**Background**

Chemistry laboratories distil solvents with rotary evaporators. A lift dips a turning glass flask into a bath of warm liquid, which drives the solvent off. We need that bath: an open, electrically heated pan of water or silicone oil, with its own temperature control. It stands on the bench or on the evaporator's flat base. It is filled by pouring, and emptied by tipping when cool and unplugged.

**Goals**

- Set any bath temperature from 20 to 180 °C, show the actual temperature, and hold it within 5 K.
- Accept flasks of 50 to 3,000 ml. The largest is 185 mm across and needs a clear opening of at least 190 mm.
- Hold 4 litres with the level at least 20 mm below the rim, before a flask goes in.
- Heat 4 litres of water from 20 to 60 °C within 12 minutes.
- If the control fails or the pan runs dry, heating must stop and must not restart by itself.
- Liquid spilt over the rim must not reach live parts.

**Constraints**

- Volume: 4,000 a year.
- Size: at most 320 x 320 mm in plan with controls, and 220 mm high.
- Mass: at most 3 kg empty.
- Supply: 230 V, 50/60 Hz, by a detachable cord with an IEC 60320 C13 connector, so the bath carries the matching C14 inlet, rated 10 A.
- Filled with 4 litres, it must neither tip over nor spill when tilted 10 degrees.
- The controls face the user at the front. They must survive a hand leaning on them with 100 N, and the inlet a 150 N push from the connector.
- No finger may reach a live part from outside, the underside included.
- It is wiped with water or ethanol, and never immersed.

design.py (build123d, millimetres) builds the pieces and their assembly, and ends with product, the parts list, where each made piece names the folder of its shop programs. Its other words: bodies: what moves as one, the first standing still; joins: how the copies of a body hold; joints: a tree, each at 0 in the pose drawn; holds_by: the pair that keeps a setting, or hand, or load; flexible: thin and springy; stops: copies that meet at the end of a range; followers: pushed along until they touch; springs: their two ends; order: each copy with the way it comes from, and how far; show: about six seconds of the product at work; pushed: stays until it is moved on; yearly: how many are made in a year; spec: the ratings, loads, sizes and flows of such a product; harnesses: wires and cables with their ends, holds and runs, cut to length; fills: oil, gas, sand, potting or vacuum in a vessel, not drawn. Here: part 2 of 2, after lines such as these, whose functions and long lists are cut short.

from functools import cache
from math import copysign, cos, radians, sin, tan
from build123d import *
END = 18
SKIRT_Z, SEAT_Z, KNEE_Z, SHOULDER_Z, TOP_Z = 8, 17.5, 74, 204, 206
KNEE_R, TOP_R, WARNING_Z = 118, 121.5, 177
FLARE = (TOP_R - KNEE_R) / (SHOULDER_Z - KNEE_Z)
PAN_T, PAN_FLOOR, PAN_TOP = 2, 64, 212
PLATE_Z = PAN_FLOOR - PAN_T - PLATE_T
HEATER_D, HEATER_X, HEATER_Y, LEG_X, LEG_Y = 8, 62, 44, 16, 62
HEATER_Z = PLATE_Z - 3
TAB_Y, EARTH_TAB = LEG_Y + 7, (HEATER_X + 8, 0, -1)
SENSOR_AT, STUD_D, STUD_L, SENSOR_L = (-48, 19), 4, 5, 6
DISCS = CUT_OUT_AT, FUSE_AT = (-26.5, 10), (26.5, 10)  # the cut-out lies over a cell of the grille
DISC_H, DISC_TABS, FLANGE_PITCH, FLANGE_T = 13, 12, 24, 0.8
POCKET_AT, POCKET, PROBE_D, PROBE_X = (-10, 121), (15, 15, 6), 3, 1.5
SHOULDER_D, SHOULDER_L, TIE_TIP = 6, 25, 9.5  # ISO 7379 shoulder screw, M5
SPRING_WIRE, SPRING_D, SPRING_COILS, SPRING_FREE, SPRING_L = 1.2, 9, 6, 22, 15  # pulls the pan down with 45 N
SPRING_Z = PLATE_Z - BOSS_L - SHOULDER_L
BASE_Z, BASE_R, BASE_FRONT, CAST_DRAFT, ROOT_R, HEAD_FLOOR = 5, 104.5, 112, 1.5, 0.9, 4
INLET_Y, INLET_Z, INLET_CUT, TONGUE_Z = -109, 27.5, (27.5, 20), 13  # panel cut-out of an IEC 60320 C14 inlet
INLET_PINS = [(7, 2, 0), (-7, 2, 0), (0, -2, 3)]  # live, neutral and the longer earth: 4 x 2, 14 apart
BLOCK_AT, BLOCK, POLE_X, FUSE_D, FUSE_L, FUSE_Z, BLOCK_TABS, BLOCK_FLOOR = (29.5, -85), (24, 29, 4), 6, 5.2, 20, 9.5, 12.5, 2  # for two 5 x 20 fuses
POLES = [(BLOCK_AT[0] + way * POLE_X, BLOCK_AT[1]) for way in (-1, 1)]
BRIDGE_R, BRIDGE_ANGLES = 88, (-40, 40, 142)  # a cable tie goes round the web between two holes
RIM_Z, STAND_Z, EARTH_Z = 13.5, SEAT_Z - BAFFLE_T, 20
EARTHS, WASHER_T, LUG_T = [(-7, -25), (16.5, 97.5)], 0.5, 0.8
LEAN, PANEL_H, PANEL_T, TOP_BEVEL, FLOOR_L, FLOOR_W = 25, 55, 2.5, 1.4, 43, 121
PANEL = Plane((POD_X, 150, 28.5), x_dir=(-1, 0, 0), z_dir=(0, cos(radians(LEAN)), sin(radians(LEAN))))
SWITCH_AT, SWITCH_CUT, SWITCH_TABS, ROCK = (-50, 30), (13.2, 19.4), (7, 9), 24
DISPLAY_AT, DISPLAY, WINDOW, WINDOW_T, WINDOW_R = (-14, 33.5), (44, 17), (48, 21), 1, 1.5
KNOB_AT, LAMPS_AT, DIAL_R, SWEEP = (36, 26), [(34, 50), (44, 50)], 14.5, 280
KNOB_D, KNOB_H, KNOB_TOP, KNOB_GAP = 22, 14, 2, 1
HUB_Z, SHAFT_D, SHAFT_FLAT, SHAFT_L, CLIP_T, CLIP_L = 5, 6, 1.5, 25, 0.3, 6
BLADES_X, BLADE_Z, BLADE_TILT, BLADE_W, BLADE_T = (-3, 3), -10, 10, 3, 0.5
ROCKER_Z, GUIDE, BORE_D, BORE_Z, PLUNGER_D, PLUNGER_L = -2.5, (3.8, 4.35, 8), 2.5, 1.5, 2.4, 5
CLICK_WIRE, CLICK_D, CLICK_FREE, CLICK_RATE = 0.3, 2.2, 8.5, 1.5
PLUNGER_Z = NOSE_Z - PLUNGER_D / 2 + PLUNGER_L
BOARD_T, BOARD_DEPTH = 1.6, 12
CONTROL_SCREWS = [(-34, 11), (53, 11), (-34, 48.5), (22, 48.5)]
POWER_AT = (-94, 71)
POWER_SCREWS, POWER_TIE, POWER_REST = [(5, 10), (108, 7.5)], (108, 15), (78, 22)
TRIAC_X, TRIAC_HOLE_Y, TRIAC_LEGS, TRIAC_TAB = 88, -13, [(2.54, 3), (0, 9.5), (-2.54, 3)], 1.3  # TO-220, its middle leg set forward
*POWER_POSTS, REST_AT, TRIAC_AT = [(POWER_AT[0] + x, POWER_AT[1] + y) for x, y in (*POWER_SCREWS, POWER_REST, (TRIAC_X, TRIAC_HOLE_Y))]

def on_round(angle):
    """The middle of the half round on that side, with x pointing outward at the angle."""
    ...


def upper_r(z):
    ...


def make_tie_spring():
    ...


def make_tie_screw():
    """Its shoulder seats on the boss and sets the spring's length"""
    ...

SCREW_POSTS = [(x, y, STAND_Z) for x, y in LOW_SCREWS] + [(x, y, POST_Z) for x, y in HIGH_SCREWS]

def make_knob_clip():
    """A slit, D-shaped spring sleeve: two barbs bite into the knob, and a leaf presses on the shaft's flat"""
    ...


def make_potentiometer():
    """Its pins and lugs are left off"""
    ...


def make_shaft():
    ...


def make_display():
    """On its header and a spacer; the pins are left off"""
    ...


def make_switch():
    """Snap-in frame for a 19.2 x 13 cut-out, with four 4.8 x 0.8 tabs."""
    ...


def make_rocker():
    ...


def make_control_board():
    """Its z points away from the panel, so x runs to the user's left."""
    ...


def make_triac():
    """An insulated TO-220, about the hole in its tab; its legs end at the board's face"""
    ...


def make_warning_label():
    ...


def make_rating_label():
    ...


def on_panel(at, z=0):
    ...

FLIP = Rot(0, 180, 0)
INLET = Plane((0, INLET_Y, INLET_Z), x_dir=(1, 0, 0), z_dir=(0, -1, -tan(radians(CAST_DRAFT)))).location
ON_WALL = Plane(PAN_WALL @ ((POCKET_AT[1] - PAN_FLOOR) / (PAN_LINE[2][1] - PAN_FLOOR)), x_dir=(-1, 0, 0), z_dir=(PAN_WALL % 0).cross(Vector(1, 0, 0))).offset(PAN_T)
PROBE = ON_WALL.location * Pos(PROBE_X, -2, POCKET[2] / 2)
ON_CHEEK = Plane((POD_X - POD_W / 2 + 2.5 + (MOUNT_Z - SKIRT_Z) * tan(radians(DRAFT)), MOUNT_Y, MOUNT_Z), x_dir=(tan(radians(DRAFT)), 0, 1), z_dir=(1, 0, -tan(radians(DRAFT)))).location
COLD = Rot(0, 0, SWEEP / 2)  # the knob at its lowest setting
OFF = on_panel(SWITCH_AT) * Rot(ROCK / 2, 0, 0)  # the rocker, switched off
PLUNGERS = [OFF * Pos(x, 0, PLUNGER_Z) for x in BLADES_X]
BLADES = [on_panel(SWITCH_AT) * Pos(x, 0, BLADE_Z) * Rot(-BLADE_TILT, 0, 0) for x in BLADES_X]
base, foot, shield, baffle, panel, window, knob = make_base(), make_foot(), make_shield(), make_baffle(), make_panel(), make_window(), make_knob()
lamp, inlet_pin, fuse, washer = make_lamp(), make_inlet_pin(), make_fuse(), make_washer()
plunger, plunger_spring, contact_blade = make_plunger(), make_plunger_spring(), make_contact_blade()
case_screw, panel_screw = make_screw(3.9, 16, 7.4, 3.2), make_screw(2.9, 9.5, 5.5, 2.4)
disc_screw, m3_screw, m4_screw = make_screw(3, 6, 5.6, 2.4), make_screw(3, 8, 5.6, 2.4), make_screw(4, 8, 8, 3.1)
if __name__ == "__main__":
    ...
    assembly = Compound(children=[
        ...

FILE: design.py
        Pos(*TRIAC_AT, STAND_Z) * make_triac(),  # Triac-1
        Pos(*TRIAC_AT, STAND_Z + TRIAC_TAB) * m3_screw,  # Triac screw-1
        PANEL.location * panel,  # Panel-1
        on_panel(DISPLAY_AT, -PANEL_T - WINDOW_T) * window,  # Window-1
        on_panel((0, 0), -BOARD_DEPTH) * FLIP * make_control_board(),  # Control board-1
        on_panel(DISPLAY_AT, -BOARD_DEPTH) * make_display(),  # Display-1
        *[on_panel(at, -BOARD_DEPTH) * lamp for at in LAMPS_AT],  # Lamp
        on_panel(KNOB_AT, -BOARD_DEPTH) * make_potentiometer(),  # Potentiometer-1
        on_panel(KNOB_AT, -BOARD_DEPTH) * COLD * make_shaft(),  # Potentiometer shaft-1
        on_panel(KNOB_AT, KNOB_GAP + HUB_Z) * COLD * make_knob_clip(),  # Knob clip-1
        on_panel(KNOB_AT, KNOB_GAP) * COLD * knob,  # Knob-1
        *[on_panel(at, -BOARD_DEPTH - BOARD_T) * FLIP * panel_screw for at in CONTROL_SCREWS],  # Panel screw
        on_panel(SWITCH_AT) * make_switch(),  # Mains switch-1
        OFF * make_rocker(),  # Rocker-1
        *[place * plunger for place in PLUNGERS],  # Plunger
        *[place * plunger_spring for place in PLUNGERS],  # Plunger spring
        *[place * contact_blade for place in BLADES],  # Contact blade
        *[Pos(x, y, z - HEAD_FLOOR) * FLIP * case_screw for x, y, z in SCREW_POSTS],  # Housing screw
        Pos(0, 0, SPRING_Z) * make_tie_spring(),  # Tie spring-1
        Pos(0, 0, SPRING_Z) * FLIP * make_tie_screw(),  # Tie screw-1
        Plane((0, upper_r(WARNING_Z), WARNING_Z), x_dir=(-1, 0, 0), z_dir=(0, 1, -FLARE)).location * make_warning_label(),  # Warning label-1
        on_round(276) * make_rating_label(),  # Rating label-1
    ])


def copies(name, count):
    return [f"{name}-{n + 1}" for n in range(count)]


def panel_point(at, z=0):
    return list(on_panel(at, z).position)


OUT, BACK = list(PANEL.z_dir), list(-PANEL.z_dir)
ABOVE, BELOW, FRONT, REAR, ACROSS = [0, 0, 1], [0, 0, -1], [0, 1, 0], [0, -1, 0], [1, 0, 0]
SWITCH = f"rocker switch 21 x 15, two poles, 250 V 10 A, green lamp, 5 N; plunger springs {CLICK_WIRE} x {CLICK_D} x {CLICK_FREE}, free length {CLICK_FREE}, {CLICK_RATE} N/mm"
POT = "potentiometer 10k linear, 9 mm, 280 degrees, flatted 6 mm shaft"
C14 = "IEC 60320 C14 inlet, snap-in for a 2.5 mm panel, 250 V 10 A"
STUD = [{"male": True, "d": STUD_D, "pitch": 0.7, "from": [0, 0, 0], "to": [0, 0, STUD_L]}]


def spade(on, at, out, row, by="spade 6.3"):
    return {"on": on, "by": by, "at": list(at), "out": out, "row": row}


def inlet_tab(pin):
    return f"Inlet pin-{pin + 1}", (INLET * Pos(*INLET_PINS[pin]) * Pos(0, 0, -26)).position


def block_end(pole, way):
    return spade("Fuse block-1", (POLES[pole][0], POLES[pole][1] + way * BLOCK_TABS, SEAT_Z + BLOCK[2] + 7), ABOVE, ACROSS)


def switch_end(row):
    live, neutral = (panel_point((SWITCH_AT[0] + side * SWITCH_TABS[0] / 2, SWITCH_AT[1] + row * SWITCH_TABS[1] / 2), -19) for side in (-1, 1))
    return {"on": "Mains switch-1", "by": "spade 4.8", "at": live, "out": BACK, "pins": {"L": live, "N": neutral}}


def disc_end(on, at, way):
    return spade(on, (at[0], at[1] + 13 * way, PLATE_Z - DISC_TABS), [0, way, 0], ACROSS)


def heater_end(side):
    return spade("Heater-1", (side * (LEG_X + 8), TAB_Y, HEATER_Z), [side, 0, 0], ABOVE)


def earth_end(n, out):
    return {"on": f"Earth screw-{n + 1}", "by": "ring M4", "at": [*EARTHS[n], EARTH_Z + WASHER_T], "out": out, "row": ABOVE}


def bridge_tie(n):
    place = on_round(BRIDGE_ANGLES[n]) * Pos(BRIDGE_R, 0, SEAT_Z + 2.8)
    return {"tie": "Vent baffle-1", "at": list(place.position), "along": list(Plane(place).y_dir)}


AMPS, MAINS, HOT = 6.1, "1 mm2 silicone", "1 mm2 PTFE"
# Each lead that leaves the base has a service loop: the base comes 100 mm straight off, and stands open on its front edge while they are plugged.
# The mains loops lie at +x, the 5 V leads at -x in sleeves. Receptacles lock on their tabs.
harnesses = [  # sleeves are of glass braid; terminals on the heater and the cut-offs are nickel-plated, in such sleeves
    {"name": "Live link", "after": "Earth screw-1",
     "ends": {"inlet": spade(*inlet_tab(0), ABOVE, FRONT, "flag"), "fuse": block_end(0, 1)},
     "runs": [["inlet", 42, [13, -79, 50], "fuse"]],
     "wires": [["L_IN", "inlet.1", "fuse.1", f"{MAINS} brown", AMPS]]},
    {"name": "Neutral link", "after": "Earth screw-1",
     "ends": {"inlet": spade(*inlet_tab(1), ABOVE, FRONT, "flag"), "fuse": block_end(1, 1)},
     "runs": [["inlet", 72, [12, -84, 57], "fuse"]],
     "wires": [["N_IN", "inlet.1", "fuse.1", f"{MAINS} blue", AMPS]]},
    {"name": "Supply", "after": "Earth screw-1",
     "ends": {"live": block_end(0, -1), "neutral": block_end(1, -1), "switch": switch_end(-1)},
     "holds": {"fork": {"at": [58, -86, 44], "along": [0.8, 0.4, -0.45]}, "tie1": bridge_tie(0), "tie2": bridge_tie(1)},
     "runs": [["live", 52, [36, -94, 57], "fork"], ["neutral", 34, "fork"], ["fork", 50, "tie1", 120, [94, 0, 22], "tie2"],
              {"via": ["tie2", 152, [77, 68, 27], [78, 76, 47], [73, 85, 66], [59, 94, 65], [51, 95, 45], [42, 93, 32], [28, 90, 29], "switch"], "dressed": True}],
     "wires": [["L", "live.1", "switch.L", f"{MAINS} brown", AMPS], ["N", "neutral.1", "switch.N", f"{MAINS} blue", AMPS]]},
    {"name": "Base earth", "after": "Earth screw-1",
     "ends": {"inlet": spade(*inlet_tab(2), FRONT, ABOVE), "base": earth_end(0, REAR)},
     "runs": [["inlet", 45, "base"]],
     "wires": [["PE", "inlet.1", "base.1", f"{MAINS} green-yellow"]]},
    {"name": "Switched", "after": "Earth screw-1",
     "ends": {"switch": switch_end(1), "board": {"board": "Power board-1", "ref": "J1", "keyed": "white housing"}},
     "holds": {"tie": {"tie": "Power board-1", "at": [POWER_AT[0] + POWER_TIE[0], POWER_AT[1] + POWER_TIE[1] + 3.8, STAND_Z + BOARD_T + 2.8], "along": ACROSS}},
     "runs": [["board", 66, [-13, 94, 54], [-4, 90, 36], "tie", 150, [40, 82, 26], [62, 68, 34], [58, 78, 50], [30, 95, 48], "switch"]],
     "wires": [["L_SW", "switch.L", "board.1", f"{MAINS} brown", AMPS], ["N_SW", "switch.N", "board.2", f"{MAINS} blue", AMPS]]},
    {"name": "Heater", "after": "Sensor-1",
     "ends": {"board": {"board": "Power board-1", "ref": "J2", "keyed": "red housing"}, "fuse": disc_end("Thermal fuse-1", FUSE_AT, 1), "heater": heater_end(1)},
     "holds": {"fork": {"at": [70, 48, 44], "along": [-1, 0, 0]}},
     "runs": [{"via": ["board", 120, [14, 80, 56], [50, 78, 58], [80, 66, 55], [86, 56, 49], [81, 49, 45], "fork"], "cover": "sleeve", "dressed": True}, ["fork", 52, "fuse"], ["fork", 45, "heater"]],
     "wires": [["HEAT", "board.2", "fuse.1", f"{HOT} brown", AMPS], ["N_SW", "board.1", "heater.1", f"{HOT} blue", AMPS]]},
    {"name": "Fuse link", "after": "Sensor-1",
     "ends": {"fuse": disc_end("Thermal fuse-1", FUSE_AT, -1), "cut-out": disc_end("Thermal cut-out-1", CUT_OUT_AT, -1)},
     "runs": [["fuse", 70, [0, -29, 42], "cut-out"]],
     "wires": [["LINK", "fuse.1", "cut-out.1", f"{HOT} brown", AMPS]]},
    {"name": "Cut-out link", "after": "Sensor-1",
     "ends": {"cut-out": disc_end("Thermal cut-out-1", CUT_OUT_AT, 1), "heater": heater_end(-1)},
     "runs": [["cut-out", 52, [-40, 56, 43], "heater"]],
     "wires": [["HOT", "cut-out.1", "heater.1", f"{HOT} brown", AMPS]]},
    {"name": "Pan earth", "after": "Earth screw-2",
     "ends": {"base": earth_end(1, ACROSS), "pan": spade("Heater-1", Vector(EARTH_TAB) + (1, 0, HEATER_Z), ACROSS, ABOVE)},
     "runs": [["base", 195, [52, 90, 23], [84, 70, 30], [104, 44, 40], [114, 14, 48], "pan"]],
     "wires": [["PE", "base.1", "pan.1", f"{HOT} green-yellow"]]},
    {"name": "Sensor", "after": "@pan",
     "ends": {"sensor": {"on": "Sensor-1", "by": "lead", "at": [*SENSOR_AT, PLATE_Z - SENSOR_L], "out": BELOW, "pitch": 1.2, "row": FRONT}, "board": {"board": "Control board-1", "ref": "J2"}},
     "holds": {"tie": {"tie": "Tie mount-1", "at": list((ON_CHEEK * Pos(0, 0, 5.8)).position), "along": FRONT}},
     "runs": [{"via": ["sensor", 98, [-56, 20, 42], [-70, 26, 44], [-86, 56, 56], "tie", 58, [-74, 93, 58], "board"], "cover": "sleeve"}],
     "wires": [["SENSE", "sensor.1", "board.1", "AWG26 PTFE white", 0.001], ["GND", "sensor.2", "board.2", "AWG26 PTFE white", 0.001]]},
    {"name": "Probe", "after": "@pan",
     "ends": {"probe": {"on": "Bath probe-1", "by": "lead", "at": list((PROBE * Pos(0, -POCKET[1] / 2)).position), "out": list(-ON_WALL.y_dir), "pitch": 1.2, "row": ACROSS}, "board": {"board": "Control board-1", "ref": "J3"}},
     "runs": [{"via": ["probe", 78, [-20, 108, 88], [-42, 98, 62], "board"], "cover": "sleeve"}],
     "wires": [["BATH", "probe.1", "board.1", "AWG26 PTFE white", 0.001], ["GND", "probe.2", "board.2", "AWG26 PTFE white", 0.001]]},
    {"name": "Control", "after": "Earth screw-1",
     "ends": {"control": {"board": "Control board-1", "ref": "J1"}, "power": {"board": "Power board-1", "ref": "J3"}},
     "holds": {"tie": bridge_tie(2)},
     "runs": [{"via": ["power", 48, [-78, 70, 36], "tie", 155, [-103, 26, 22], [-94, 18, 34], [-76, 52, 37], [-68, 84, 39], "control"], "cover": "sleeve"}],
     "wires": [[net, f"control.{n + 1}", f"power.{n + 1}", f"AWG24 silicone {colour}", 0.05] for n, (net, colour) in enumerate([("+5V", "red"), ("GND", "black"), ("RELAY", "yellow"), ("FIRE", "white")])]},
]


def act(name, grip, at, by, curve, move, source="usual values for such bought parts"):
    return {"act": name, "grip": grip, "at": at, "hold": "Housing-1", "by": by, "curve": curve, "source": source, **move}


def lift(name, newtons):
    """Off the bench by the rim; a user takes the housing in both hands, and tips it to empty it"""
    return {"act": name, "grip": "Pan-1", "at": [END + TOP_R - 0.6, 0, PAN_TOP - 4], "by": ["its weight"], "curve": [[0, 0], [1, newtons], [100, newtons]], "source": "worked", "mate": "bench"}


def plug(name, curve):
    return act(name, "Inlet-1", [0, INLET_Y - 3, INLET_Z], ["the connector's contacts on three pins"], curve, {"mate": "IEC 60320 C13 connector"})


def rock(name, start, stop):
    """The plungers climb their blades, tip them over in mid-travel, and run the rocker on to its stop."""
    way = copysign(1, stop - start)
    curve = [[start + way * turned, newtons] for turned, newtons in ((0, 0), (0.5, 5.2), (10, 3.7), (14, -0.2), (ROCK - 0.5, -1.3), (ROCK, 3))]
    by = [*copies("Plunger spring", 2), *([f"Plunger-{n}", f"Contact blade-{n}"] for n in (1, 2))]
    return act(name, "Rocker-1", list((OFF * Pos(0, way * 6.5, 3.7)).position), by, curve, {"joint": "power", "from": start, "to": stop}, "worked")


product = {
    "name": "Heating bath for a rotary evaporator",
    "yearly": 4000,
    "pieces": {  # tempers are those of the stock: pan, plate, boss and pocket leave the furnace soft
        "Base": {"folder": "base", "material": "aluminium A380", "finish": "aluminium"},
        "Housing": {"folder": "housing", "material": "PBT-GF30 V0", "finish": "#d4d3cc plastic"},
        "Pan": {"folder": "pan", "material": "aluminium 3003-H14", "finish": "#a2a2a4 paint"},  # the finish is PTFE, inside and over the rim only
        "Rim collar": {"folder": "rim_collar", "material": "rubber FKM", "finish": "black rubber"},
        "Heater plate": {"folder": "heater_plate", "material": "aluminium 3003-H14", "finish": "aluminium"},
        "Tie boss": {"folder": "tie_boss", "material": "aluminium 6061-T6", "finish": "aluminium"},
        "Tie spring": {"folder": "tie_spring", "material": "stainless steel 304", "finish": "steel"},
        "Sensor pocket": {"folder": "sensor_pocket", "material": "aluminium 6063-T6", "finish": "aluminium"},
        "Foot": {"folder": "foot", "material": "rubber EPDM", "finish": "#b4b4b8 rubber"},
        "Heat shield": {"folder": "heat_shield", "material": "mica sheet", "finish": "#a06c44 plastic"},  # bare mica
        "Vent baffle": {"folder": "vent_baffle", "material": "PC V0", "finish": "black plastic"},
        "Panel": {"folder": "panel", "material": "PC-ABS V0", "finish": "#4a4a50 plastic"},
        "Window": {"folder": "window", "material": "PC", "finish": "clear"},
        "Knob": {"folder": "knob", "material": "ABS", "finish": "#55555a plastic"},
        "Control board": {"folder": "control_board", "material": "FR4"},
        "Power board": {"folder": "power_board", "material": "FR4"},
        "Heater": {"bought": "tubular heater 230 V 1400 W, 8 mm aluminium sheath, earth tab", "material": "aluminium 3003-H14", "finish": "aluminium", "grams": 60},
        "Thermal cut-out": {"bought": "manual-reset bimetal thermal cut-out 240 C, ceramic, 250 V 10 A, two-hole flange", "material": "ceramic steatite", "finish": "white plastic", "grams": 8},
        "Thermal fuse": {"bought": "one-shot thermal fuse 260 C, ceramic, 250 V 10 A, two-hole flange", "material": "ceramic steatite", "finish": "white plastic", "grams": 8},
        "Sensor": {"bought": "NTC thermistor 100k 1%, 300 C, insulated, M4 stud, PTFE leads", "material": "aluminium 6061-T6", "finish": "aluminium", "grams": 1, "threads": STUD},
        "Bath probe": {"bought": "NTC thermistor 100k 1%, 250 C, insulated, cartridge 3 x 15, PTFE leads", "material": "stainless steel 304", "finish": "steel", "grams": 1},
        "Inlet": {"bought": C14, "material": "PA6-GF30 V0", "finish": "black plastic", "grams": 7},
        "Inlet pin": {"bought": C14, "material": "brass C260", "finish": "chrome", "grams": 1.5},
        "Mains switch": {"bought": SWITCH, "material": "PA6 V0", "finish": "black plastic", "grams": 4.3},
        "Rocker": {"bought": SWITCH, "material": "PC", "finish": "#0c7a5a plastic", "grams": 1},
        "Plunger": {"bought": SWITCH, "material": "PA6 V0", "finish": "white plastic", "grams": 0.03},
        "Plunger spring": {"bought": SWITCH, "material": "spring steel", "finish": "steel", "grams": 0.03},
        "Contact blade": {"bought": SWITCH, "material": "brass C260", "finish": "brass", "grams": 0.3},
        "Potentiometer": {"bought": POT, "finish": "steel", "grams": 2},
        "Potentiometer shaft": {"bought": POT, "finish": "black plastic", "grams": 1},
        "Knob clip": {"bought": "knob spring clip for a 6 mm flatted shaft", "material": "spring steel", "finish": "blackened steel", "flexible": True},
        "Display": {"bought": "LCD module 48 x 21, three digits, I2C, 5 V 0.01 W", "finish": "#8a8c6c plastic", "grams": 8},
        "Lamp": {"bought": "LED 3 mm yellow, 2 V 10 mA, on an 8 mm spacer", "finish": "#6a5a20 plastic", "grams": 0.3},
        "Fuse block": {"bought": "fuse holder, two poles, for 5 x 20, 250 V 10 A, 6.3 tabs", "material": "PA6 V0", "finish": "black plastic", "grams": 8},
        "Mains fuse": {"bought": "cartridge fuse 5 x 20, T8A H 250 V", "finish": "chrome", "grams": 1},
        "Triac": {"bought": "triac BTA16-600B, insulated TO-220, 600 V 16 A", "finish": "black plastic", "grams": 2},
        "Tie mount": {"bought": "self-adhesive cable tie mount 10 x 10", "material": "PA6", "finish": "white plastic", "grams": 0.5},
        "Warning label": {"bought": "self-adhesive warning triangle 25 mm, polyester", "material": "PET", "finish": "#e8b418 plastic", "grams": 0.1},
        "Rating label": {"bought": "self-adhesive label 49 x 17, polyester", "material": "PET", "finish": "white plastic", "grams": 0.2},
        "Toothed washer": {"bought": "toothed lock washer DIN 6798 A 4.3", "material": "stainless steel 304", "finish": "steel", "grams": 0.2},
        "Probe screw": {"bought": "ISO4026 M3x6"},
        "Earth screw": {"bought": "ISO7045 M4x8"},
        "Flange screw": {"bought": "ISO7045 M3x6"},
        "Block screw": {"bought": "ISO7045 M3x8"},
        "Triac screw": {"bought": "ISO7045 M3x8"},
        "Shield screw": {"bought": "ISO7045 M3x8"},
        "Baffle screw": {"bought": "ISO7045 M3x8"},
        "Board screw": {"bought": "ISO7045 M3x8"},
        "Panel screw": {"bought": "TAPPING 2.9x9.5"},
        "Housing screw": {"bought": "TAPPING 3.9x16"},
        "Tie screw": {"bought": "shoulder screw ISO 7379 6 x 25, M5, with a high-temperature locking patch", "material": "stainless steel 304", "finish": "steel", "grams": 9,
                      "threads": [{"male": True, "d": 5, "pitch": 0.8, "from": [0, 0, -SHOULDER_L], "to": [0, 0, -SHOULDER_L - TIE_TIP]}]},
    },
    "bodies": {"bath": ["Base-1"], "knob": ["Knob-1", "Knob clip-1", "Potentiometer shaft-1"], "rocker": ["Rocker-1", *copies("Plunger spring", 2)],
               **{f"plunger {n}": [f"Plunger-{n}"] for n in (1, 2)}, **{f"blade {n}": [f"Contact blade-{n}"] for n in (1, 2)}},
    "joins": [
        *[[copy, "Heater plate-1", "braze"] for copy in ("Pan-1", "Heater-1", "Tie boss-1")], ["Sensor pocket-1", "Pan-1", "braze"],
        *[[copy, "Base-1", "snap"] for copy in [*copies("Foot", 4), "Inlet-1"]],
        *[[copy, "Fuse block-1", "snap"] for copy in copies("Mains fuse", 2)], ["Triac-1", "Power board-1", "solder"],
        *[[copy, "Control board-1", "solder"] for copy in ["Display-1", "Potentiometer-1", *copies("Lamp", 2)]],
        *[[copy, "Housing-1", "glue"] for copy in ("Tie mount-1", "Warning label-1", "Rating label-1")],
        ["Window-1", "Panel-1", "glue"], ["Mains switch-1", "Panel-1", "snap"], ["Knob clip-1", "Knob-1", "press"], ["Knob clip-1", "Potentiometer shaft-1", "clamp"],
    ],
    "joints": [
        {"name": "power", "type": "hinge", "on": "bath", "moves": "rocker", "at": panel_point(SWITCH_AT), "axis": ACROSS, "range": [0, ROCK], "holds_by": ["Plunger-1", "Contact blade-1"]},
        *[{"name": f"plunger {n}", "type": "slide", "on": "rocker", "moves": f"plunger {n}", "at": list(place.position), "axis": list(Plane(OFF).z_dir), "range": [0, 0.7]} for n, place in enumerate(PLUNGERS, 1)],
        *[{"name": f"blade {n}", "type": "hinge", "on": "bath", "moves": f"blade {n}", "at": list(place.position), "axis": list(PANEL.x_dir), "range": [0, 2 * BLADE_TILT]} for n, place in enumerate(BLADES, 1)],
        {"name": "temperature", "type": "hinge", "on": "bath", "moves": "knob", "at": panel_point(KNOB_AT), "axis": BACK, "range": [0, SWEEP], "holds_by": ["Potentiometer shaft-1", "Potentiometer-1"]},
    ],
    "stops": [{"joint": "power", "at": at, "between": ["Rocker-1", "Mains switch-1"]} for at in (0, ROCK)],
    "followers": [
        *[{"joint": f"blade {n}", "between": [f"Contact blade-{n}", "Rocker-1"], "pushed": True} for n in (1, 2)],
        *[{"joint": f"plunger {n}", "between": [f"Plunger-{n}", f"Contact blade-{n}"], "toward": -1} for n in (1, 2)],
    ],
    "springs": [
        {"copy": "Tie spring-1", "from": ["bath", [0, 0, SPRING_Z]], "to": ["bath", [0, 0, SPRING_Z + SPRING_L]]},
        *[{"copy": f"Plunger spring-{n}", "from": [f"plunger {n}", list(place.position)], "to": ["rocker", list((place * Pos(0, 0, BORE_Z - PLUNGER_Z)).position)]} for n, place in enumerate(PLUNGERS, 1)],
    ],
    "order": [
        {"group": "pan", "steps": [  # after the braze the pan is coated, and only then are the heater's ends sealed and the cut-offs fitted
            {"put": ["Pan-1"]},
            {"put": ["Sensor pocket-1"], "from": FRONT, "travel": 30},
            *[{"put": put, "from": BELOW, "travel": 30} for put in (["Heater plate-1"], ["Heater-1", "Tie boss-1"], ["Thermal cut-out-1", "Thermal fuse-1"], [*copies("Flange screw", 4), "Sensor-1"])],
            {"put": ["Bath probe-1"], "from": list(-ON_WALL.y_dir), "travel": 30},
            {"put": ["Probe screw-1"], "from": ACROSS, "travel": 20}]},
        {"group": "board", "steps": [
            {"put": ["Control board-1"]},
            {"put": ["Display-1", *copies("Lamp", 2)], "from": OUT, "travel": 20},
            {"put": ["Potentiometer-1", "Potentiometer shaft-1"], "from": OUT, "travel": 20}]},
        {"group": "knob", "steps": [{"put": ["Knob-1"]}, {"put": ["Knob clip-1"], "from": BACK, "travel": 15}]},
        {"group": "panel", "steps": [
            {"put": ["Panel-1"]},
            *[{"put": put, "from": BACK, "travel": 70} for put in (["Window-1"], ["@board"], copies("Panel screw", 4))],
            *[{"put": put, "from": OUT, "travel": 30} for put in (["Mains switch-1", "Rocker-1", *copies("Plunger", 2), *copies("Plunger spring", 2), *copies("Contact blade", 2)], ["@knob"])]]},
        {"group": "power", "steps": [{"put": ["Power board-1"]}, {"put": ["Triac-1"], "from": ABOVE, "travel": 20}]},
        {"group": "base", "steps": [
            {"put": ["Base-1"]},
            {"put": copies("Foot", 4), "from": BELOW, "travel": 20},
            {"put": ["Vent baffle-1"], "from": ABOVE, "travel": 50},
            {"put": ["Inlet-1", *copies("Inlet pin", 3)], "from": REAR, "travel": 40},
            *[{"put": put, "from": ABOVE, "travel": 50} for put in (
                ["@power"], ["Fuse block-1", *copies("Toothed washer", 2)],
                [*copies("Board screw", 2), "Triac screw-1", "Block screw-1", *copies("Baffle screw", 5), *copies("Earth screw", 2)],
                [*copies("Mains fuse", 2), "Heat shield-1"], copies("Shield screw", 2))]]},
        {"put": ["Housing-1"]},
        {"put": ["Tie mount-1"], "from": ACROSS, "travel": 20},
        {"put": ["Rim collar-1"], "from": ABOVE, "travel": 20},
        {"put": ["@panel"], "path": [list(-7 * PANEL.y_dir), list(70 * PANEL.z_dir)]},
        {"put": ["@pan"], "from": ABOVE, "travel": 195},
        {"put": ["@base"], "from": BELOW, "travel": 70},
        {"put": [*copies("Housing screw", 5), "Tie spring-1"], "from": BELOW, "travel": 70},
        {"put": ["Tie screw-1"], "from": BELOW, "travel": 70},
        {"put": ["Warning label-1"], "from": FRONT, "travel": 50},
        {"put": ["Rating label-1"], "from": REAR, "travel": 50},
    ],
    "show": [{"move": {"power": ROCK}, "seconds": 0.5}, {"light": True, "seconds": 1}, {"move": {"temperature": SWEEP}, "seconds": 3}, {"move": {"temperature": 90}, "seconds": 1.5}],
    "harnesses": harnesses,
    "fills": [{"in": "Pan-1", "of": "water", "litres": 4}],  # above 95 C it is run with oil
    "spec": {
        "volts": 230, "watts": 1400, "range_c": [20, 180], "hot": {"Heater-1": 240, "Heater plate-1": 220, "Pan-1": 180},
        "size": [279, 278, 212], "grams": 6610,  # filled; 2610 empty
        "mates": [["Inlet-1", "IEC 60320 C14"]], "wetted": ["Pan-1"], "meets": ["water", "ethanol", "silicone oil"],
        "loads": [{"on": "Panel-1", "newtons": 100, "way": BELOW, "at": panel_point(KNOB_AT)}, {"on": "Inlet-1", "newtons": 150, "way": FRONT, "at": [0, INLET_Y - 3, INLET_Z]}],
        "acts": [
            lift("lift empty", 26), plug("plug in", [[0, 0], [2, 10], [6, 35], [17, 30], [18, 50]]),
            rock("switch on", 0, ROCK),
            act("set temperature", "Knob-1", panel_point(KNOB_AT, 9), ["grease"], [[0, 0], [2, 18], [6, 14], [SWEEP - 2, 14], [SWEEP, 30]], {"joint": "temperature", "from": 0, "to": SWEEP}),
            rock("switch off", ROCK, 0),
            plug("unplug", [[0, 0], [0.5, 30], [12, 22], [16, 8], [18, 0]]), lift("lift to empty", 65),
        ],
    },
}
